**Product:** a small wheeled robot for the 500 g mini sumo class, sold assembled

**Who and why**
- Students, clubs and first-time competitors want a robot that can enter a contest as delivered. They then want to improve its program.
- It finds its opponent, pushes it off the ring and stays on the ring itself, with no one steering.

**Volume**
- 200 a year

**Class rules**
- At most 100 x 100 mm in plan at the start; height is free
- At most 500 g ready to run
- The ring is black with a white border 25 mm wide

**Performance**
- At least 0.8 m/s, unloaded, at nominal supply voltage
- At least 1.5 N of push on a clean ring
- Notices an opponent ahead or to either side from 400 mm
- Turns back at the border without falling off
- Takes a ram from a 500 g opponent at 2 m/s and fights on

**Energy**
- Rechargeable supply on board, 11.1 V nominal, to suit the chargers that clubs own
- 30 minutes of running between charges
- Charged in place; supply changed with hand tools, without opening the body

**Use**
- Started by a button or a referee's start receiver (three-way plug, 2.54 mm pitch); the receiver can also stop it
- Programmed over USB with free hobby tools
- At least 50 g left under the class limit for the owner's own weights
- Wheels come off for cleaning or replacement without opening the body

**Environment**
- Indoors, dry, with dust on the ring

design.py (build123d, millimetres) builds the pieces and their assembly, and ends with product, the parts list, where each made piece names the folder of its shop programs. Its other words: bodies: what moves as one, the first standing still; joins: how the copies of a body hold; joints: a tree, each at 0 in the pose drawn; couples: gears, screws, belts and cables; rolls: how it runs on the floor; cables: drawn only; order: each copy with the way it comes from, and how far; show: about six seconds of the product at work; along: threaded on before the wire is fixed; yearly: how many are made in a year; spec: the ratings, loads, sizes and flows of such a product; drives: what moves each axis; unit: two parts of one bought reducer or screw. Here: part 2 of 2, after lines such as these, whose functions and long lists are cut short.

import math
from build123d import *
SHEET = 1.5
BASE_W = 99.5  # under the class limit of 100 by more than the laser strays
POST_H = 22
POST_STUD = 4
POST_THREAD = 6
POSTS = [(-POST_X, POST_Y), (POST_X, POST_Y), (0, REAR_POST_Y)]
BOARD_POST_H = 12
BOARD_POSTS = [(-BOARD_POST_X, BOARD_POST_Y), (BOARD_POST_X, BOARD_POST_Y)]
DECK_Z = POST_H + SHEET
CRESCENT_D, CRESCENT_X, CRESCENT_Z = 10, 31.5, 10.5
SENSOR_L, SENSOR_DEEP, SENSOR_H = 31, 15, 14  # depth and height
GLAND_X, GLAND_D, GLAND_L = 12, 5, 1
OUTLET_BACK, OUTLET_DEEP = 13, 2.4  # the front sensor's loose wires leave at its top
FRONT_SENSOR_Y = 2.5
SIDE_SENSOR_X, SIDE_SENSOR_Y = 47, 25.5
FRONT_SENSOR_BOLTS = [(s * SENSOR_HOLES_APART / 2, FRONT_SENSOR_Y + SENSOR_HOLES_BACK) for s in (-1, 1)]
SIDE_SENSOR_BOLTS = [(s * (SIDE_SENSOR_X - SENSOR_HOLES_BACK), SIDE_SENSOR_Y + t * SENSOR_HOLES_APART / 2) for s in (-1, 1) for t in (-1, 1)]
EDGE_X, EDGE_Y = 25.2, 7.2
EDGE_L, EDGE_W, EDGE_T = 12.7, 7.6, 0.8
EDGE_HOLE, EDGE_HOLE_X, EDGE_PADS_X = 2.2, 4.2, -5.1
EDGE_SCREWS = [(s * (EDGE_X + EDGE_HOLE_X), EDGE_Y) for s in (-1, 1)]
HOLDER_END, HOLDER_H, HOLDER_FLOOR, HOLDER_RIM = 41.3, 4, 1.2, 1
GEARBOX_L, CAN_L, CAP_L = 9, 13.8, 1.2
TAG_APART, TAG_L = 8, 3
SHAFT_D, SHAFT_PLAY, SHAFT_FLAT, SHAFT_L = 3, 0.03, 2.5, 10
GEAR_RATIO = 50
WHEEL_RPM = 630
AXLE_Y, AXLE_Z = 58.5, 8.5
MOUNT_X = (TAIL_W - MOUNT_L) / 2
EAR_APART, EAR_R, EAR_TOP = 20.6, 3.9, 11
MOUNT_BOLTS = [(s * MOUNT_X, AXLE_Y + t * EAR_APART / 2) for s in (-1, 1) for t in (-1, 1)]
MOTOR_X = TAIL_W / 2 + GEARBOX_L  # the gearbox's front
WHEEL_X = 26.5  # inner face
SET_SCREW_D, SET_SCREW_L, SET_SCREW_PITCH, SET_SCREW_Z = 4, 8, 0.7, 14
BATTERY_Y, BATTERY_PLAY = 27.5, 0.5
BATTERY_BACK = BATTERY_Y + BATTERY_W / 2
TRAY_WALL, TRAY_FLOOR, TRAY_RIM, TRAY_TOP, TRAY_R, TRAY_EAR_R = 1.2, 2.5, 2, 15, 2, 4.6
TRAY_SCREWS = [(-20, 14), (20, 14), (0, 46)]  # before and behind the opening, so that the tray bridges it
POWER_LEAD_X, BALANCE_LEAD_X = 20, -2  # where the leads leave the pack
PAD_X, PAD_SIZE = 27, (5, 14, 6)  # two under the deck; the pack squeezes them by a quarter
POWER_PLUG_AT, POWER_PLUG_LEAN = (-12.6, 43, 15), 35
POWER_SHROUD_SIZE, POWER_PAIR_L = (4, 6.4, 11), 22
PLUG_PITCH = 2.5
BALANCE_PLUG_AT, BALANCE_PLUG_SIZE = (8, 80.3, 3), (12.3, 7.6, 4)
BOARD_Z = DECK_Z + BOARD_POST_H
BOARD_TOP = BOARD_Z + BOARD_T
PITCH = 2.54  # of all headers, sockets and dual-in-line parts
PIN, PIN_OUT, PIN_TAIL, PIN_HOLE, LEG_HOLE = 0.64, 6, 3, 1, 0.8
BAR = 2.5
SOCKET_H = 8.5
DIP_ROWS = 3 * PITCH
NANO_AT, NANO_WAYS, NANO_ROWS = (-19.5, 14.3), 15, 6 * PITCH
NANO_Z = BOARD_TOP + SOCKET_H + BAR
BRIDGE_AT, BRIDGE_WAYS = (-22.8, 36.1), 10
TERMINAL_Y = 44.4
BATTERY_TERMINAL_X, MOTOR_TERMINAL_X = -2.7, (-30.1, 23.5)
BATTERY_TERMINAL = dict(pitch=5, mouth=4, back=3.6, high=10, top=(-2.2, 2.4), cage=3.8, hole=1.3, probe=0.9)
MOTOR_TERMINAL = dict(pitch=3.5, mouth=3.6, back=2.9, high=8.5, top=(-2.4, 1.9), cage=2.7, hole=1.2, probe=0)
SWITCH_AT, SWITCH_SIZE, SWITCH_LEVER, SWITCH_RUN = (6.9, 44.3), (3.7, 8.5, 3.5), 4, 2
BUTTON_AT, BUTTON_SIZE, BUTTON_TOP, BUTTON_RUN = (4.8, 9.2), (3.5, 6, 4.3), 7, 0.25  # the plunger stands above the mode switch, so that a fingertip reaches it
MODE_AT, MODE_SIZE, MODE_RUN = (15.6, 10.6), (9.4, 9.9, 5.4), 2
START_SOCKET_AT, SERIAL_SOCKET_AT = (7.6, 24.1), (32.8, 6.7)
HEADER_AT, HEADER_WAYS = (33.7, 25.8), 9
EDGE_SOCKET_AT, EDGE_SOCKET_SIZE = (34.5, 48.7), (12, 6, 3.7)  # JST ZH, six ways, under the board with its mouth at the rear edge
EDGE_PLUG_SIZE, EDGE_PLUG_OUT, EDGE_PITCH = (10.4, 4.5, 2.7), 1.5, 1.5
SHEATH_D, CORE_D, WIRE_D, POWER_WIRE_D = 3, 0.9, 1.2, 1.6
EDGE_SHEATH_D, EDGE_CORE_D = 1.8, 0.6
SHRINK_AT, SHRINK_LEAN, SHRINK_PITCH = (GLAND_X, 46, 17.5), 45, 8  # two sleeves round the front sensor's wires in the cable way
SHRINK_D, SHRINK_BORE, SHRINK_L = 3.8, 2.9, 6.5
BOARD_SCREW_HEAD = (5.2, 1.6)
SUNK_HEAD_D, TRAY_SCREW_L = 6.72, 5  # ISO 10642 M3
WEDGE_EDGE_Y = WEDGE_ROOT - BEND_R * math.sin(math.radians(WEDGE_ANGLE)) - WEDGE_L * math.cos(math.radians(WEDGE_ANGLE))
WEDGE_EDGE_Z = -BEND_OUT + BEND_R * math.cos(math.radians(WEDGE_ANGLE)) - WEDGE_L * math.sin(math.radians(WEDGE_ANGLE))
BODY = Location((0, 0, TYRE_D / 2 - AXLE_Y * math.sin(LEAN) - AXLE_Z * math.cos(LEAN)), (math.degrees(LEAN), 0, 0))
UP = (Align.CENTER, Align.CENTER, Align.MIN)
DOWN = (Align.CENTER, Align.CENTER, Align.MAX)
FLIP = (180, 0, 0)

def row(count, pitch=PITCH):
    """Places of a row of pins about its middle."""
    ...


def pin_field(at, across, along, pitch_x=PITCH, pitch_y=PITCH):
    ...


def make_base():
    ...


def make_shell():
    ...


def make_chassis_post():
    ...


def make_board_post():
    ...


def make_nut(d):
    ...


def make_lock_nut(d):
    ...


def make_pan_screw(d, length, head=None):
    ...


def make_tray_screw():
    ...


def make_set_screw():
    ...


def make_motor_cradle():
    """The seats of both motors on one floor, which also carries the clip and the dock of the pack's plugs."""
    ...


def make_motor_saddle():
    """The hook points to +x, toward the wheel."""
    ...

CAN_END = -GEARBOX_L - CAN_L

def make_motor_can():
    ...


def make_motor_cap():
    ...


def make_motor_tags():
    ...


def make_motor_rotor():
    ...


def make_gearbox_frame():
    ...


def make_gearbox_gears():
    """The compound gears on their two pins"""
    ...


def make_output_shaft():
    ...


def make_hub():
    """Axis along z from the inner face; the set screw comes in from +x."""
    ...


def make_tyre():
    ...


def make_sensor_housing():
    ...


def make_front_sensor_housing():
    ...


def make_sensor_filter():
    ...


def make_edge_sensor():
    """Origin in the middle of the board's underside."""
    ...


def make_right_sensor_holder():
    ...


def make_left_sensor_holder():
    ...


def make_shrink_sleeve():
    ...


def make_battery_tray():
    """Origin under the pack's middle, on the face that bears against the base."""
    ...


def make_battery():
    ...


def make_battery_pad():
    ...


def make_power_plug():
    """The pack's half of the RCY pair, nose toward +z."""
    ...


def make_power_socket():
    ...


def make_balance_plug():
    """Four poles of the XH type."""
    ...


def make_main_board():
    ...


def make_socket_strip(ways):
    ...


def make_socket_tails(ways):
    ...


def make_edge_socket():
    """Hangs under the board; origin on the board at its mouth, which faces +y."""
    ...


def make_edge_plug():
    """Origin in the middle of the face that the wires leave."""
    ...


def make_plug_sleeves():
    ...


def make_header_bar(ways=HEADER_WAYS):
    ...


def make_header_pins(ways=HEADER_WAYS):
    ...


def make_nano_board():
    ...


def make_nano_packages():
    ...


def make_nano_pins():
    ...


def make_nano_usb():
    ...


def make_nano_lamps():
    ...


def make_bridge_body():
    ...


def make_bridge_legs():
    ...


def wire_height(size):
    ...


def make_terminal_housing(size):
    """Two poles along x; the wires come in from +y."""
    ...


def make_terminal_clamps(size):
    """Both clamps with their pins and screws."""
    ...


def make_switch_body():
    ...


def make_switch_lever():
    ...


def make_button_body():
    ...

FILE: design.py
def make_button_plunger():
    with BuildPart() as plunger:
        with Locations((0, 0, BUTTON_SIZE[2] - 1)):
            Box(1.5, 3, BUTTON_TOP - BUTTON_SIZE[2] + 1, align=UP)
        chamfer(plunger.edges().group_by(Axis.Z)[-1], 0.2)
    return plunger.part


def make_mode_body():
    wide, long, high = MODE_SIZE
    with BuildPart() as body:
        Box(wide, long, high, align=UP)
        chamfer(body.edges().group_by(Axis.Z)[-1], 0.3)
        with GridLocations(PITCH, 0, 3, 1):
            with Locations((0, 0, high)):
                Box(1.6, 2 + MODE_RUN, 1, align=DOWN, mode=Mode.SUBTRACT)  # windows
            with Locations((0, 0, high - 0.6)):
                Box(1.6, 2.4 + 3 * MODE_RUN, 0.8, align=DOWN, mode=Mode.SUBTRACT)  # tracks
    return body.part


def make_mode_legs():
    with BuildPart() as legs:
        with GridLocations(PITCH, DIP_ROWS, 3, 2):
            Box(0.6, 0.3, PIN_TAIL, align=DOWN)
    return legs.part


def make_mode_slider():
    with BuildPart() as slider:
        with Locations((0, MODE_RUN / 2, MODE_SIZE[2] - 1.35)):
            Box(1.5, 2.3 + 2 * MODE_RUN, 0.7, align=UP)
            Box(1.5, 1.9, 2.4, align=UP)
    return slider.part


# ---------------------------------------------------------------- places


def at(x=0, y=0, z=0, turn=(0, 0, 0)):
    return BODY * Location((x, y, z), turn)


def on_board(place, turn=0):
    return at(*place, BOARD_TOP, (0, 0, turn))


def on_axle(side, x):
    """z runs outward along the axle, x to the rear."""
    return BODY * Location(Plane((side * x, AXLE_Y, AXLE_Z), x_dir=(0, 1, 0), z_dir=(side, 0, 0)))


def point(x, y, z):
    return [round(v, 3) for v in at(x, y, z).position]


def way(x, y, z):
    return [round(v, 6) for v in (at(x, y, z).position - BODY.position).normalized()]


SIDES = (-1, 1)
MOTORS = [on_axle(s, MOTOR_X) for s in SIDES]
WHEELS = [on_axle(s, WHEEL_X) for s in SIDES]
FRONT_SENSOR = at(0, FRONT_SENSOR_Y, SENSOR_H / 2)
SENSORS = [
    at(-SIDE_SENSOR_X, SIDE_SENSOR_Y, SENSOR_H / 2, (0, 0, -90)),
    at(SIDE_SENSOR_X, SIDE_SENSOR_Y, SENSOR_H / 2, (0, 0, 90)) * Rot(0, 180, 0),  # turned over, so that its lead is in front too
]
SENSOR_BOLTS = FRONT_SENSOR_BOLTS + SIDE_SENSOR_BOLTS
POWER_PLUG = Location(POWER_PLUG_AT, (-POWER_PLUG_LEAN, 0, 0))
SHRINK = Location(SHRINK_AT, (-SHRINK_LEAN, 0, 0))
EDGE_PLUG_AT = (EDGE_SOCKET_AT[0], EDGE_SOCKET_AT[1] + EDGE_PLUG_OUT, BOARD_Z - EDGE_SOCKET_SIZE[2] / 2)
NANO = at(*NANO_AT, NANO_Z)
NANO_SOCKETS = [on_board((NANO_AT[0], NANO_AT[1] + y)) for y in row(2, NANO_ROWS)]
HEADER_X = [HEADER_AT[0] + x for x in row(3)]  # signal, 5 V, ground
HEADERS = [on_board((x, HEADER_AT[1]), 90) for x in HEADER_X]
PLUG_Y = [HEADER_AT[1] + y for y in row(HEADER_WAYS)[-3:]]  # left, right and front sensor
PLUG_Z = BOARD_TOP + BAR + SOCKET_H
PLUGS = [at(HEADER_AT[0], y, PLUG_Z, FLIP) for y in PLUG_Y]
MOTOR_TERMINALS = [on_board((x, TERMINAL_Y)) for x in MOTOR_TERMINAL_X]

if __name__ == "__main__":
    can, cap, tags, rotor, frame, gears, shaft = make_motor_can(), make_motor_cap(), make_motor_tags(), make_motor_rotor(), make_gearbox_frame(), make_gearbox_gears(), make_output_shaft()
    saddle, hub, tyre, set_screw = make_motor_saddle(), make_hub(), make_tyre(), make_set_screw()
    sensor, sensor_filter, chassis_post, board_post = make_sensor_housing(), make_sensor_filter(), make_chassis_post(), make_board_post()
    edge_sensor, shrink_sleeve, pad = make_edge_sensor(), make_shrink_sleeve(), make_battery_pad()
    deck_nut, sensor_nut, edge_screw, tray_screw = make_nut(3), make_lock_nut(3), make_pan_screw(2, 4), make_tray_screw()
    post_screw, sensor_screw, mount_screw, board_screw = make_pan_screw(3, 6), make_pan_screw(3, 20), make_pan_screw(2, 14), make_pan_screw(3, 6, BOARD_SCREW_HEAD)
    long_strip, long_tails, short_strip, short_tails, sleeves = make_socket_strip(NANO_WAYS), make_socket_tails(NANO_WAYS), make_socket_strip(3), make_socket_tails(3), make_plug_sleeves()
    bar, pins, slider = make_header_bar(), make_header_pins(), make_mode_slider()
    small_housing, small_clamps = make_terminal_housing(MOTOR_TERMINAL), make_terminal_clamps(MOTOR_TERMINAL)
    assembly = Compound(children=[
        at() * make_base(),  # Base-1
        at() * make_shell(),  # Shell-1
        *[at(x, y) * chassis_post for x, y in POSTS],  # Chassis post
        *[at(x, y, -SHEET, FLIP) * post_screw for x, y in POSTS],  # Post screw
        *[at(x, y, DECK_Z) * deck_nut for x, y in POSTS],  # Deck nut
        at() * make_motor_cradle(),  # Motor cradle-1
        *[at(s * MOUNT_X, AXLE_Y, 0, (0, 0, 90 - 90 * s)) * saddle for s in SIDES],  # Motor saddle
        *[at(x, y, EAR_TOP) * mount_screw for x, y in MOUNT_BOLTS],  # Saddle screw
        *[place * can for place in MOTORS],  # Motor can
        *[place * cap for place in MOTORS],  # Motor end cap
        *[place * tags for place in MOTORS],  # Motor terminals
        *[place * rotor for place in MOTORS],  # Motor rotor
        *[place * frame for place in MOTORS],  # Gearbox frame
        *[place * gears for place in MOTORS],  # Gearbox gears
        *[place * shaft for place in MOTORS],  # Output shaft
        *[place * hub for place in WHEELS],  # Hub
        *[place * tyre for place in WHEELS],  # Tyre
        *[place * Location((SHAFT_FLAT - SHAFT_D / 2 + SET_SCREW_L, 0, SET_SCREW_Z), (0, 90, 0)) * set_screw for place in WHEELS],  # Set screw
        FRONT_SENSOR * make_front_sensor_housing(),  # Front sensor housing-1
        FRONT_SENSOR * sensor_filter,  # Front sensor filter-1
        BODY * SHRINK * shrink_sleeve,  # Black lead sleeve-1
        BODY * SHRINK * Location((0, 0, SHRINK_PITCH)) * shrink_sleeve,  # Red lead sleeve-1
        *[place * sensor for place in SENSORS],  # Sensor housing
        *[place * sensor_filter for place in SENSORS],  # Sensor filter
        *[at(x, y, -SHEET, FLIP) * sensor_screw for x, y in SENSOR_BOLTS],  # Sensor screw
        *[at(x, y, SENSOR_H) * sensor_nut for x, y in SENSOR_BOLTS],  # Sensor nut
        at() * make_left_sensor_holder(),  # Left sensor holder-1
        at() * make_right_sensor_holder(),  # Right sensor holder-1
        *[at(s * EDGE_X, EDGE_Y, HOLDER_FLOOR, (0, 0, 90 - 90 * s)) * edge_sensor for s in SIDES],  # Edge sensor
        *[at(x, y, HOLDER_FLOOR + EDGE_T) * edge_screw for x, y in EDGE_SCREWS],  # Edge sensor screw
        at(0, BATTERY_Y, -SHEET) * make_battery_tray(),  # Battery tray-1
        *[at(x, y, -SHEET - TRAY_FLOOR, FLIP) * tray_screw for x, y in TRAY_SCREWS],  # Tray screw
        *[at(s * PAD_X, BATTERY_Y, POST_H) * pad for s in SIDES],  # Battery pad
        at(0, BATTERY_Y, -SHEET) * make_battery(),  # Battery-1
        BODY * POWER_PLUG * make_power_plug(),  # Power plug-1
        BODY * POWER_PLUG * make_power_socket(),  # Power socket-1
        at(*BALANCE_PLUG_AT) * make_balance_plug(),  # Balance plug-1
        *[at(x, y, DECK_Z) * board_post for x, y in BOARD_POSTS],  # Board post
        *[at(x, y, POST_H, FLIP) * post_screw for x, y in BOARD_POSTS],  # Post screw
        at(0, 0, BOARD_Z) * make_main_board(),  # Main board-1
        *[at(x, y, BOARD_TOP, (0, 0, 20)) * board_screw for x, y in BOARD_POSTS],  # Board screw
        *[place * long_strip for place in NANO_SOCKETS],  # Nano socket
        *[place * long_tails for place in NANO_SOCKETS],  # Nano socket tails
        NANO * make_nano_board(),  # Nano board-1
        NANO * make_nano_packages(),  # Nano packages-1
        NANO * make_nano_pins(),  # Nano pins-1
        NANO * make_nano_usb(),  # Nano USB socket-1
        NANO * make_nano_lamps(),  # Nano lamps and reset-1
        on_board(BRIDGE_AT) * make_bridge_body(),  # Motor driver-1
        on_board(BRIDGE_AT) * make_bridge_legs(),  # Motor driver legs-1
        on_board((BATTERY_TERMINAL_X, TERMINAL_Y)) * make_terminal_housing(BATTERY_TERMINAL),  # Battery terminal-1
        on_board((BATTERY_TERMINAL_X, TERMINAL_Y)) * make_terminal_clamps(BATTERY_TERMINAL),  # Battery terminal clamps-1
        *[place * small_housing for place in MOTOR_TERMINALS],  # Motor terminal block
        *[place * small_clamps for place in MOTOR_TERMINALS],  # Motor terminal clamps
        on_board(SWITCH_AT) * make_switch_body(),  # Power switch-1
        on_board(SWITCH_AT) * make_switch_lever(),  # Power switch lever-1
        on_board(BUTTON_AT) * make_button_body(),  # Start button-1
        on_board(BUTTON_AT) * make_button_plunger(),  # Start button plunger-1
        on_board(MODE_AT) * make_mode_body(),  # Mode switch-1
        on_board(MODE_AT) * make_mode_legs(),  # Mode switch legs-1
        *[on_board(place) * slider for place in pin_field(MODE_AT, 3, 1)],  # Mode slider
        on_board(START_SOCKET_AT, 90) * short_strip,  # Receiver socket-1
        on_board(START_SOCKET_AT, 90) * short_tails,  # Receiver socket tails-1
        on_board(SERIAL_SOCKET_AT) * make_socket_strip(4),  # Serial socket-1
        on_board(SERIAL_SOCKET_AT) * make_socket_tails(4),  # Serial socket tails-1
        at(*EDGE_SOCKET_AT, BOARD_Z) * make_edge_socket(),  # Edge sensor socket-1
        at(*EDGE_PLUG_AT) * make_edge_plug(),  # Edge sensor plug-1
        HEADERS[0] * bar,  # Signal header-1
        HEADERS[0] * pins,  # Signal header pins-1
        HEADERS[1] * bar,  # Supply header-1
        HEADERS[1] * pins,  # Supply header pins-1
        HEADERS[2] * bar,  # Ground header-1
        HEADERS[2] * pins,  # Ground header pins-1
        *[place * short_strip for place in PLUGS],  # Sensor plug
        *[place * short_tails for place in PLUGS],  # Sensor plug contacts
        *[place * sleeves for place in PLUGS],  # Sensor plug sleeves
    ])

# ---------------------------------------------------------------- leads

RED, BLACK, YELLOW, GREY, WHITE = "#d8323c plastic", "black plastic", "#f0d820 plastic", "#8b949c plastic", "white plastic"
UPWARD, DOWNWARD, REARWARD, FORWARD = (0, 0, 1), (0, 0, -1), (0, 1, 0), (0, -1, 0)


def lead(d, finish, start, leaving, between, end, arriving):
    return {"d": d, "finish": finish, "through": [["frame", point(*start), way(*leaving)], *[["frame", point(*p)] for p in between], ["frame", point(*end), way(*arriving)]]}


def inside(place, x, y, z):
    """A point of a leaning piece, in the body's frame."""
    return tuple((place * Location((x, y, z))).position)


CONTACT_Z = PLUG_Z + PIN_TAIL
SIDE_GLAND = (SIDE_SENSOR_X - SENSOR_DEEP - GLAND_L, SIDE_SENSOR_Y - GLAND_X, SENSOR_H / 2)
SHEATH_ENDS, SHEATH_SLOPE = [(34.3, 32.3, 60), (35.5, 35.2, 58.4)], (0, -0.7, -0.7)
OVER_FRONT_SENSOR = [(26, 13.3, 8.3), (21.8, 12.6, 11.7), (17.6, 11.6, 15.3), (12.4, 11.3, 17.4), (6.4, 13.6, 18.7), (2.6, 18.8, 19.3), (1.8, 26, 19.4)]
SHEATH_WAYS = [
    [(-2.1, 34, 19.4), (-2.6, 44, 19.6), (-2.6, 54.6, 22.6), (-1.8, 63, 30.8), (1.2, 67.5, 39.5), (5.9, 69, 47.6), (11.4, 68.5, 55.5), (17.2, 66, 62.3), (23, 61.5, 66.8), (28.4, 55.8, 68.4), (32.5, 49, 67.7), (34.3, 40, 65.3)],
    [(1.4, 34, 19.4), (0.8, 44, 19.6), (0.8, 54.6, 22.6), (1.8, 62, 30.3), (4.8, 65.5, 39.5), (9.5, 66.4, 48.5), (16.9, 65.3, 57.5), (23.9, 61.5, 63), (29.6, 55.8, 64.5), (33.8, 48.8, 63.7), (35.3, 41.5, 62.2)],
]
sensor_leads = [
    lead(SHEATH_D, GREY, (s * SIDE_GLAND[0], *SIDE_GLAND[1:]), (-s, 0, 0), [(s * x, y, z) for x, y, z in OVER_FRONT_SENSOR] + path, end, SHEATH_SLOPE)
    for s, path, end in zip(SIDES, SHEATH_WAYS, SHEATH_ENDS)
]
sensor_leads += [lead(CORE_D, colour, (end[0] + dx, *end[1:]), SHEATH_SLOPE, [], (x, y, CONTACT_Z), DOWNWARD) for end, y in zip(SHEATH_ENDS, PLUG_Y) for colour, dx, x in zip((YELLOW, RED, WHITE), row(3, CORE_D), HEADER_X)]
FRONT_WAYS = [
    [(11.8, 61, 34), (13, 62, 43), (15, 59.5, 52), (18.6, 51.6, 59.9), (22.5, 45.3, 61.9), (27, 39.8, 61.2), (30.5, 36.6, 57)],
    [(13.8, 61, 34), (16.3, 62.5, 43.5), (18.3, 59.7, 52.5), (20.6, 52.4, 60), (24.7, 45, 62.6), (29.4, 39.8, 61.4), (33, 36.8, 57)],
    [(10.2, 59.2, 34), (11.2, 59, 44), (16.6, 56.5, 53.1), (21.5, 53.5, 57.4), (26, 50.5, 59.2), (30.5, 45.5, 59.6), (34.8, 39.3, 57.4)],
]
OVER_BATTERY = [(16.4, 17.6), (19.4, 19.4), (27, 18.8), (35, 18.3)]
for colour, dx, in_sleeve, path, x in zip((YELLOW, RED, BLACK), (0, 1.3, -1.3), [(0, 0.75), (0.65, -0.4), (-0.65, -0.4)], FRONT_WAYS, HEADER_X):
    sleeved = [inside(SHRINK, *in_sleeve, z) for z in (0, SHRINK_L / 2, SHRINK_PITCH, SHRINK_PITCH + SHRINK_L)]
    outlet = (GLAND_X + dx, FRONT_SENSOR_Y + OUTLET_BACK, SENSOR_H + GLAND_L)
    sensor_leads.append(lead(WIRE_D, colour, outlet, UPWARD, [(GLAND_X + dx, y, z) for y, z in OVER_BATTERY] + [inside(SHRINK, dx, in_sleeve[1] - 2, -4.2)] + sleeved + path, (x, PLUG_Y[2], CONTACT_Z), DOWNWARD))

# Each edge sensor has a thin three-core cable to its half of the plug under the board
# Black is ground, red 5 V and white the output; the left sensor is turned half round, so its ground pad lies at the rear.
EDGE_RISE = [(20.2, 7.4, 12.5), (20.3, 9.8, 17), (19.8, 14.5, 19)]
EDGE_WAYS = [
    [(-16.5, 22, 18.8), (-10, 29.5, 18.8), (-6.2, 36, 20.4), (-4.6, 40.4, 24.6), (-1.6, 43.4, 28.6), (4.4, 46, 30), (12, 50, 30.4), (19, 54.2, 30.4)],
    [(17.6, 22, 18.8), (15.4, 30, 18.7), (14.8, 36.4, 20), (14.6, 40.6, 24), (16.1, 44.6, 28.4), (19.1, 50.3, 30.8)],
]
EDGE_ENDS = [(28, 56.6, 30.6), (25.6, 54, 31.8)]
edge_leads = []
for s, path, end, poles in zip(SIDES, EDGE_WAYS, EDGE_ENDS, (row(6, EDGE_PITCH)[3:], row(6, EDGE_PITCH)[:3])):
    pad_x = s * (EDGE_X + EDGE_PADS_X)
    start = (pad_x, EDGE_Y, HOLDER_H + 4)
    edge_leads.append(lead(EDGE_SHEATH_D, BLACK, start, UPWARD, [(s * x, y, z) for x, y, z in EDGE_RISE] + path, end, (1, 0, 0)))
    for colour, pad_y, dy, pole in zip((BLACK, RED, WHITE), row(3), row(3, EDGE_CORE_D), poles):
        edge_leads.append(lead(EDGE_CORE_D, colour, (pad_x, EDGE_Y + s * pad_y, HOLDER_FLOOR + EDGE_T + 0.6), UPWARD, [], (pad_x, EDGE_Y + s * dy, start[2]), UPWARD))
        edge_leads.append(lead(EDGE_CORE_D, colour, (end[0], end[1] + dy, end[2]), (1, 0, 0), [], (EDGE_PLUG_AT[0] + pole, *EDGE_PLUG_AT[1:]), FORWARD))

# The pack's lead runs across behind the tray, long enough to lift both plugs out of the cable way; only their housings pass the deck.
POWER_AXIS = (0, math.sin(math.radians(POWER_PLUG_LEAN)), math.cos(math.radians(POWER_PLUG_LEAN)))
PACK_WAYS = [
    [(18.6, 39.2, 4.4), (14.6, 41.6, 4.2), (5, 42, 3.6), (-4.6, 41.2, 4.2), (-10.6, 41, 8)],
    [(18.5, 39.2, 6.6), (14.6, 41.2, 6.4), (5, 40.4, 5.8), (-4.6, 39, 6.2), (-10.6, 38.8, 9.8)],
]
POWER_WAYS = [
    [(-12.3, 59.6, 36.6), (-9.8, 62, 40.2), (-6, 62, 41.8), (-2.2, 59.8, 41.6), (-0.3, 54, 40.8)],
    [(-12, 56.3, 36.9), (-9.7, 56.3, 40), (-6.6, 53.6, 41.7)],
]
power_leads = []
for colour, pole, pack_path, path in zip((RED, BLACK), (1, -1), PACK_WAYS, POWER_WAYS):
    bottom, top = (inside(POWER_PLUG, 0, pole * PLUG_PITCH / 2, z) for z in (0, POWER_PAIR_L))
    power_leads.append(lead(POWER_WIRE_D, colour, (POWER_LEAD_X, BATTERY_BACK, pack_path[0][2]), REARWARD, pack_path, bottom, POWER_AXIS))
    power_leads.append(lead(POWER_WIRE_D, colour, top, POWER_AXIS, path, (BATTERY_TERMINAL_X + pole * BATTERY_TERMINAL["pitch"] / 2, TERMINAL_Y, BOARD_TOP + wire_height(BATTERY_TERMINAL)), FORWARD))
# A loop between the motors lets the balance plug be drawn 25 beyond the tail
BALANCE_LOOP = [(-2, 41, 11.6), (-2, 44.8, 9), (-2, 46.8, 4.8), (-2, 50.4, 2.6), (-2, 54.2, 5.3), (-2, 54.4, 10.5), (-1.7, 54.6, 15.7), (-0.6, 58, 18.1), (0.7, 61.4, 15.7), (2, 61.6, 10.5), (3.8, 62.4, 5.6), (5.6, 66, 3), (7, 70.6, 3.8)]
for colour, side_by_side, dx in zip((BLACK, WHITE, YELLOW, RED), row(4, CORE_D + 0.2), row(4, PLUG_PITCH)):
    pole = (BALANCE_PLUG_AT[0] + dx, BALANCE_PLUG_AT[1] - BALANCE_PLUG_SIZE[1] / 2, BALANCE_PLUG_AT[2] + BALANCE_PLUG_SIZE[2] / 2)
    power_leads.append(lead(CORE_D, colour, (BALANCE_LEAD_X + side_by_side, BATTERY_BACK, BALANCE_LOOP[0][2]), REARWARD, [(x + side_by_side, y, z) for x, y, z in BALANCE_LOOP], pole, REARWARD))

TAG_X = MOTOR_X + CAN_END - CAP_L - TAG_L + 0.9
MOTOR_WAYS = {
    (-1, -1): [(-31.8, 49, 39.9), (-31.8, 52.4, 38.4), (-31.5, 53.7, 35.2), (-30.7, 52.8, 32.2), (-28.5, 50, 29.9), (-23, 45.6, 28), (-15, 42.8, 27.2), (-9, 44.8, 25.2), (-7.4, 50, 20), (-8.1, 53.9, 14.4)],
    (-1, 1): [(-28.3, 49, 39.9), (-28.3, 52.4, 38.4), (-27.9, 53.7, 35.4), (-26.8, 53, 32.7), (-24.3, 50.7, 30.7), (-20, 46.8, 29.2), (-14, 44.8, 28.4), (-8.6, 47.2, 27.2), (-6.8, 54, 23), (-7.7, 61, 16)],
    (1, -1): [(21.7, 49.5, 39.8), (19.5, 54, 39.3), (14.5, 55.5, 38), (8.5, 55.5, 35.5), (5, 55, 29), (6.8, 54.5, 19)],
    (1, 1): [(25.2, 49.5, 39.8), (22, 55.3, 39.4), (15.2, 57, 38.5), (8.5, 57.2, 36.3), (5, 58.3, 29), (6.8, 61.5, 19)],
}
motor_leads = [
    lead(WIRE_D, RED if pole > 0 else BLACK, (MOTOR_TERMINAL_X[side > 0] + pole * MOTOR_TERMINAL["pitch"] / 2, TERMINAL_Y, BOARD_TOP + wire_height(MOTOR_TERMINAL)), REARWARD, path, (side * TAG_X, AXLE_Y + pole * TAG_APART / 2, AXLE_Z + 0.9), DOWNWARD)
    for (side, pole), path in MOTOR_WAYS.items()
]

# ---------------------------------------------------------------- product


def bought(name, material, finish, grams, **more):
    return {"bought": name, "material": material, "finish": finish, "grams": grams, **more}


def m3_thread(male, start, end):
    return {"male": male, "d": 3, "pitch": 0.5, "from": [0, 0, start], "to": [0, 0, end]}


def copies(name, *numbers):
    return [f"{name}-{n}" for n in numbers]


def parts(number, *names):
    return [f"{name}-{number}" for name in names]


def put(names, side=UPWARD, travel=30):
    return {"put": names, "from": way(*side), "travel": travel}


def hand_slide(name, body, place, axis, run):
    return {"name": name, "type": "slide", "on": "frame", "moves": body, "at": point(*place, BOARD_TOP + 4), "axis": way(*axis), "range": [0, run]}


GEARMOTOR = f"micro metal gear motor N20 with {GEAR_RATIO}:1 spur gearbox, high-power winding, 12 V, {WHEEL_RPM} rpm, stall 0.12 N m at 1.1 A"
SENSOR = "digital infrared opponent sensor, diffuse, 5 V 15 mA, range 450 mm, with lead"
FRONT_SENSOR_UNIT = "digital infrared opponent sensor, diffuse, 5 V 15 mA, range 450 mm, with three loose wires"
SHRINK_TUBE = f"heat-shrink sleeve 4.8 x {SHRINK_L}, 2:1"
NANO_MODULE = "Arduino Nano v3 module, ATmega328P, 5 V, mini USB, with pin headers"
DRIVER = "L6205N dual full bridge motor driver, DIP 20, 8 to 52 V, 2.8 A"
BIG_TERMINAL = "terminal block, 2 poles, pcb 5.0 mm, 300 V, 10 A"
SMALL_TERMINAL = "terminal block, 2 poles, pcb 3.5 mm, 125 V, 6 A"
SLIDE_SWITCH = "SS12D00 slide switch, changeover, 2.54 mm pins, 50 V 0.5 A"
TACT_SWITCH = f"tactile switch 3.5 x 6 x {BUTTON_TOP}, surface mount, 1.6 N"
DIP_SWITCH = "DIP switch, 3 ways, 2.54 mm pitch"
SOCKET = "pcb socket connector 1x{}, 2.54 mm pitch, 3 A".format
HEADER = "pin header 1x9, 2.54 mm pitch, straight, {}".format
SENSOR_PLUG = "cable plug, female 1x3, 2.54 mm pitch, with heat-shrink sleeves"
MOTOR_PARTS = ("Motor can", "Motor end cap", "Motor terminals", "Motor rotor", "Gearbox frame", "Gearbox gears", "Output shaft")
SOLDERED = [  # each unit on the board, its soldered part first
    parts(1, "Start button", "Start button plunger"),
    parts(1, "Motor driver legs", "Motor driver"),
    parts(1, "Power switch", "Power switch lever"),
    parts(1, "Mode switch legs", "Mode switch") + copies("Mode slider", 1, 2, 3),
    *[parts(1, f"{name} header pins", f"{name} header") for name in ("Signal", "Supply", "Ground")],
    *[parts(n, "Nano socket tails", "Nano socket") for n in (1, 2)],
    parts(1, "Receiver socket tails", "Receiver socket"),
    parts(1, "Serial socket tails", "Serial socket"),
    *[parts(n, "Motor terminal clamps", "Motor terminal block") for n in (1, 2)],
    parts(1, "Battery terminal clamps", "Battery terminal"),
]
DRIVES = [(1, -1, "left"), (2, 1, "right")]
KNOCK, RAM = 105, 400

product = {
    "name": "Mini sumo robot",
    "yearly": 200,
    "pieces": {
        "Base": {"folder": "base", "material": "stainless steel 304", "finish": "polished stainless steel"},
        "Shell": {"folder": "shell", "material": "stainless steel 304", "finish": "polished stainless steel"},
        "Motor cradle": {"folder": "motor_cradle", "material": "PA12", "finish": WHITE},
        "Motor saddle": {"folder": "motor_saddle", "material": "PA12", "finish": WHITE},
        "Battery tray": {"folder": "battery_tray", "material": "PA12", "finish": BLACK},
        "Left sensor holder": {"folder": "left_sensor_holder", "material": "PA12", "finish": BLACK},
        "Right sensor holder": {"folder": "right_sensor_holder", "material": "PA12", "finish": BLACK},
        "Hub": {"folder": "hub", "material": "free-cutting steel 11SMnPb30", "finish": "zinc steel"},
        "Tyre": {"folder": "tyre", "material": "silicone", "finish": "#ee4f48 rubber"},
        "Main board": {"folder": "main_board", "material": "FR4", "finish": "#252b31 plastic"},
        "Chassis post": bought("male-female hexagon standoff M3 x 22 + 4, 4.7 across flats, brass", "brass", "brass", 3.4, threads=[m3_thread(False, 0, POST_THREAD), m3_thread(True, POST_H + 0.5, POST_H + POST_STUD)]),
        "Board post": bought("hexagon standoff M3 x 12, female-female, 4.7 across flats, brass", "brass", "brass", 1.4, threads=[m3_thread(False, 0, POST_THREAD), m3_thread(False, BOARD_POST_H, BOARD_POST_H - POST_THREAD)]),
        "Post screw": {"bought": "ISO7045 M3x6"},
        "Sensor screw": {"bought": "ISO7045 M3x20"},
        "Saddle screw": {"bought": "ISO7045 M2x14"},
        "Edge sensor screw": {"bought": "ISO7045 M2x4"},
        "Tray screw": {"bought": f"ISO10642 M3x{TRAY_SCREW_L}"},
        "Board screw": bought("low pan head screw M3 x 6, cross recess", "steel", "zinc steel", 0.5, threads=[m3_thread(True, 0, -6)]),
        "Set screw": {"bought": f"ISO4026 M{SET_SCREW_D}x{SET_SCREW_L}"},
        "Deck nut": {"bought": "ISO4032 M3"},
        "Sensor nut": {"bought": "ISO10511 M3"},
        "Motor can": bought(GEARMOTOR, "steel", "zinc steel", 3.4),
        "Motor end cap": bought(GEARMOTOR, "PA6", BLACK, 0.3),
        "Motor terminals": bought(GEARMOTOR, "brass", "tin", 0.03),
        "Motor rotor": bought(GEARMOTOR, "steel", "copper", 1.9),
        "Gearbox frame": bought(GEARMOTOR, "brass", "brass", 2.7),
        "Gearbox gears": bought(GEARMOTOR, "steel", "steel", 0.5),
        "Output shaft": bought(GEARMOTOR, "steel", "steel", 1),
        "Sensor housing": bought(SENSOR, "ABS", BLACK, 10.5),
        "Sensor filter": bought(SENSOR, "acrylic", "#5a1f28 plastic", 0.3),
        "Front sensor housing": bought(FRONT_SENSOR_UNIT, "ABS", BLACK, 10.5),
        "Front sensor filter": bought(FRONT_SENSOR_UNIT, "acrylic", "#5a1f28 plastic", 0.3),
        "Black lead sleeve": bought(f"{SHRINK_TUBE}, black", "polyolefin", BLACK, 0.04),
        "Red lead sleeve": bought(f"{SHRINK_TUBE}, red", "polyolefin", "#a8202c plastic", 0.04),
        "Edge sensor": bought("QTR-1A reflectance sensor module, analogue, 5 V 17 mA, senses to 6 mm", "FR4", "#1f6b3a paint", 0.2),
        "Edge sensor socket": bought("JST ZH pcb socket connector S6B-ZR-SM4A, 6 poles, side entry, keyed, 1 A", "PA6", "#e4dcc4 plastic", 0.3),
        "Edge sensor plug": bought("JST ZH cable plug ZHR-6, 6 poles, keyed, 1 A", "PA6", WHITE, 0.15),
        "Battery pad": bought("self-adhesive foam pad {} x {} x {}".format(*PAD_SIZE), "foam", "dark grey rubber", 0.05),
        "Battery": bought("lithium polymer battery pack 3S, 11.1 V, 450 mAh, 25C", "lithium polymer", "#30343a plastic", 38),
        "Power plug": bought("JST RCY plug, 2 poles, keyed, 3 A", "PA6", "#a8202c plastic", 0.3),
        "Power socket": bought("JST RCY cable socket, 2 poles, keyed, 3 A", "PA6", "#a8202c plastic", 0.4),
        "Balance plug": bought("JST XH balance plug, 4 poles", "PA6", WHITE, 0.4),
        "Nano board": bought(NANO_MODULE, "FR4", "#2f66c4 paint", 2.6),
        "Nano packages": bought(NANO_MODULE, "epoxy", BLACK, 1.3),
        "Nano pins": bought(NANO_MODULE, "brass", "tin", 1.6),
        "Nano USB socket": bought(NANO_MODULE, "steel", "nickel", 0.8),
        "Nano lamps and reset": bought(NANO_MODULE, "PA6", WHITE, 0.1),
        "Nano socket": bought(SOCKET(NANO_WAYS), "PBT-GF30", BLACK, 1),
        "Nano socket tails": bought(SOCKET(NANO_WAYS), "phosphor bronze", "tin", 0.09),
        "Receiver socket": bought(SOCKET(3), "PBT-GF30", BLACK, 0.2),
        "Receiver socket tails": bought(SOCKET(3), "phosphor bronze", "tin", 0.02),
        "Serial socket": bought(SOCKET(4), "PBT-GF30", BLACK, 0.3),
        "Serial socket tails": bought(SOCKET(4), "phosphor bronze", "tin", 0.03),
        "Motor driver": bought(DRIVER, "epoxy", "#30353b plastic", 1.2),
        "Motor driver legs": bought(DRIVER, "copper", "tin", 0.3),
        "Battery terminal": bought(BIG_TERMINAL, "PA6", "#2f9a68 plastic", 0.5),
        "Battery terminal clamps": bought(BIG_TERMINAL, "brass", "tin", 1.2),
        "Motor terminal block": bought(SMALL_TERMINAL, "PA6", "#35a828 plastic", 0.3),
        "Motor terminal clamps": bought(SMALL_TERMINAL, "brass", "tin", 0.6),
        "Power switch": bought(SLIDE_SWITCH, "steel", "zinc steel", 0.24),
        "Power switch lever": bought(SLIDE_SWITCH, "acetal (POM)", BLACK, 0.04),
        "Start button": bought(TACT_SWITCH, "PA6", "#e4e4dc plastic", 0.15),
        "Start button plunger": bought(TACT_SWITCH, "PA6", WHITE, 0.02),
        "Mode switch": bought(DIP_SWITCH, "PBT-GF30", "#e8485a plastic", 0.6),
        "Mode switch legs": bought(DIP_SWITCH, "phosphor bronze", "tin", 0.03),
        "Mode slider": bought(DIP_SWITCH, "PBT-GF30", WHITE, 0.02),
        "Signal header": bought(HEADER("yellow"), "PBT-GF30", YELLOW, 0.18),
        "Signal header pins": bought(HEADER("yellow"), "brass", "tin", 0.36),
        "Supply header": bought(HEADER("red"), "PBT-GF30", "#ee5560 plastic", 0.18),
        "Supply header pins": bought(HEADER("red"), "brass", "tin", 0.36),
        "Ground header": bought(HEADER("black"), "PBT-GF30", BLACK, 0.18),
        "Ground header pins": bought(HEADER("black"), "brass", "tin", 0.36),
        "Sensor plug": bought(SENSOR_PLUG, "PBT-GF30", BLACK, 0.2),
        "Sensor plug contacts": bought(SENSOR_PLUG, "phosphor bronze", "tin", 0.02),
        "Sensor plug sleeves": bought(SENSOR_PLUG, "polyolefin", "#ee4a50 plastic", 0.06),
    },
    "bodies": {
        "frame": ["Base-1"],
        **{f"{name} wheel": parts(n, "Output shaft", "Hub", "Tyre", "Set screw") for n, _, name in DRIVES},
        **{f"{name} rotor": parts(n, "Motor rotor") for n, _, name in DRIVES},
        "power lever": ["Power switch lever-1"],
        "start plunger": ["Start button plunger-1"],
        **{f"mode slider {n}": parts(n, "Mode slider") for n in (1, 2, 3)},
    },
    "joins": [
        *[[f"Tyre-{n}", f"Hub-{n}", "overmould"] for n in (1, 2)],
        *[[f"Battery pad-{n}", "Shell-1", "glue"] for n in (1, 2)],  # the pad's own adhesive; its other face is bare
        ["Power plug-1", "Motor cradle-1", "snap"],
        ["Balance plug-1", "Motor cradle-1", "snap"],
        ["Edge sensor socket-1", "Main board-1", "solder"],
        *[[unit[0], "Main board-1", "solder"] for unit in SOLDERED],
        *[[name, "Nano board-1", "solder"] for name in parts(1, "Nano USB socket", "Nano lamps and reset")],
        *[["Nano pins-1", f"Nano socket-{n}", "press"] for n in (1, 2)],
        *[[f"Sensor plug-{n}", "Supply header pins-1", "press"] for n in (1, 2, 3)],
        ["Edge sensor plug-1", "Edge sensor socket-1", "press"],
        ["Power socket-1", "Power plug-1", "press"],
    ],

    "joints": [
        *[{"name": f"{name} {part}", "type": "hinge", "on": "frame", "moves": f"{name} {part}", "at": point(side * x, AXLE_Y, AXLE_Z), "axis": [1, 0, 0]}
          for part, x in (("wheel", MOTOR_X), ("rotor", MOUNT_X)) for _, side, name in DRIVES],
        hand_slide("power", "power lever", SWITCH_AT, FORWARD, SWITCH_RUN),
        hand_slide("start", "start plunger", BUTTON_AT, DOWNWARD, BUTTON_RUN),
        *[hand_slide(f"mode {n}", f"mode slider {n}", place, FORWARD, MODE_RUN) for n, place in enumerate(pin_field(MODE_AT, 3, 1), 1)],
    ],
    "couples": [{"follows": f"{name} rotor", "drive": f"{name} wheel", "ratio": GEAR_RATIO, "between": parts(n, "Motor rotor", "Output shaft"), "unit": True} for n, _, name in DRIVES],
    # Torque and speed are the motor's at 12 V; the pack gives 12.6 V when full, and 583 rpm at its nominal 11.1 V.
    "drives": [{"joint": f"{name} wheel", "by": parts(n, "Motor can", "Motor rotor"), "rated": 0.03, "peak": 0.12, "speed": WHEEL_RPM * 6} for n, _, name in DRIVES],
    "rolls": {"along": [0, -1, 0], "wheels": [[f"{name} wheel", f"Tyre-{n}"] for n, _, name in DRIVES]},
    # Rails
    #   VBAT  11.1 V (12.6 V full) from the pack, through the red plug (3 A) to terminal J1; 2.3 A with both motors stalled
    #   VM    VBAT behind the 3 A resettable fuse, the reverse polarity transistor and the transistor that the power switch turns on
    #         a TPS3700 monitor turns that transistor off below 9.6 V (3.2 V a cell), and on again only above 10.7 V
    #   +5V   from VM through the 78M05, 0.13 A: Nano, five sensors, start receiver, serial socket
    # Loads
    #   left motor    bridge A of the L6205N (2.8 A), terminal J2 (6 A), red and black 0.35 mm2; 1.1 A stalled
    #   right motor   bridge B of the L6205N (2.8 A), terminal J3 (6 A), red and black 0.35 mm2; 1.1 A stalled
    #   left sensor   input A1, upper grey cable;  right sensor: input A0, lower grey cable;  front sensor: input D3, loose wires
    #   edge sensors  left: analogue input A7, right: A6; a thin black cable each, with 5 V and ground, to socket J9 (1 A)
    #   stop          the power switch cuts VM; a start receiver's signal holds both enable inputs low, whatever the program does
    #   The motors brake through the bridge; there are no encoders.
    # The pack is charged in place: the power plugs lift out of their clip and part by hand, and the balance plug unsnaps.
    # It is changed from below: both plugs off, three screws out, and the tray drops with it.
    "cables": sensor_leads + edge_leads + power_leads + motor_leads,
    # All screws but the tray's, and the deck nuts, take a drop of medium thread locker or have a nylon-insert nut.
    "order": [
        {"put": ["Base-1"]},
        put(["Motor cradle-1"]),
        *[put(parts(n, *MOTOR_PARTS)) for n in (1, 2)],
        put(copies("Motor saddle", 1, 2)),
        put(copies("Saddle screw", 1, 2, 3, 4)),
        put(parts(1, "Left sensor holder", "Right sensor holder")),
        put(copies("Edge sensor", 1, 2)),
        put(copies("Edge sensor screw", 1, 2)),
        put(parts(1, "Front sensor housing", "Front sensor filter")),
        *[put(parts(1, f"{colour} lead sleeve"), (0, 1, 1)) for colour in ("Black", "Red")],
        *[put(parts(n, "Sensor housing", "Sensor filter")) for n in (1, 2)],
        put(copies("Sensor screw", *range(1, 7)), DOWNWARD),
        put(copies("Sensor nut", *range(1, 7))),
        put(copies("Chassis post", 1, 2, 3)),
        put(copies("Post screw", 1, 2, 3), DOWNWARD),
        {"group": "shell with posts", "steps": [{"put": ["Shell-1"]}, put(copies("Board post", 1, 2)), put(copies("Post screw", 4, 5), DOWNWARD), put(copies("Battery pad", 1, 2), DOWNWARD)]},
        put(["@shell with posts"], travel=40),
        put(copies("Deck nut", 1, 2, 3)),
        {"group": "controller", "steps": [{"put": ["Main board-1"]}, put(["Edge sensor socket-1"], DOWNWARD), *[put(unit) for unit in SOLDERED]]},
        put(["@controller"]),
        put(copies("Board screw", 1, 2)),
        put(parts(1, "Nano board", "Nano packages", "Nano pins", "Nano USB socket", "Nano lamps and reset")),
        *[put(parts(n, "Sensor plug", "Sensor plug contacts", "Sensor plug sleeves")) for n in (3, 2, 1)],
        put(["Edge sensor plug-1"], REARWARD),
        *[step for n, side, name in DRIVES for step in (
            {"group": f"{name} hub and tyre", "steps": [{"put": [f"Hub-{n}"]}, put([f"Tyre-{n}"], (side, 0, 0))]},  # the tyre is cured round its hub, not pushed on
            put([f"@{name} hub and tyre"], (side, 0, 0)),
            put([f"Set screw-{n}"], REARWARD),
        )],
        {"group": "tray with pack", "steps": [{"put": ["Battery tray-1"]}, put(["Battery-1"])]},
        put(["@tray with pack"], DOWNWARD),
        put(copies("Tray screw", 1, 2, 3), DOWNWARD),
        put(["Balance plug-1"]),
        put(["Power plug-1"], POWER_AXIS),
        put(["Power socket-1"], POWER_AXIS),
    ],
    "show": [
        {"move": {"mode 1": MODE_RUN, "power": SWITCH_RUN}, "seconds": 0.5},
        {"move": {"start": BUTTON_RUN}, "seconds": 0.2},
        {"move": {"start": 0}, "seconds": 0.2},
        {"move": {"roll": 60}, "seconds": 1.2},
        {"move": {"roll": -40}, "seconds": 1.2},
        {"move": {"roll": 150}, "seconds": 1.2},
        {"move": {"roll": 0}, "seconds": 1.5},
    ],
    "spec": {
        "size": [BASE_W, None, None],
        "grams": 375,
        "volts": 11.1,
        "loads": [  # an opponent of 500 g rams the wedge or the wall's foot at 2 m/s, rides up the wedge and knocks on the wall
            {"on": "Shell-1", "newtons": KNOCK, "way": [0, 1, 0], "at": point(0, 0, 17)},
            {"on": "Shell-1", "newtons": RAM, "way": [0, 1, 0], "at": point(CRESCENT_X, 0, 2)},
            {"on": "Base-1", "newtons": RAM, "way": [0, 1, 0], "at": point(0, WEDGE_EDGE_Y, WEDGE_EDGE_Z + SHEET / 2)},
            {"on": "Base-1", "newtons": 5, "way": [0, 0, -1], "at": point(0, -6, -1.8)},
        ],
    },
}
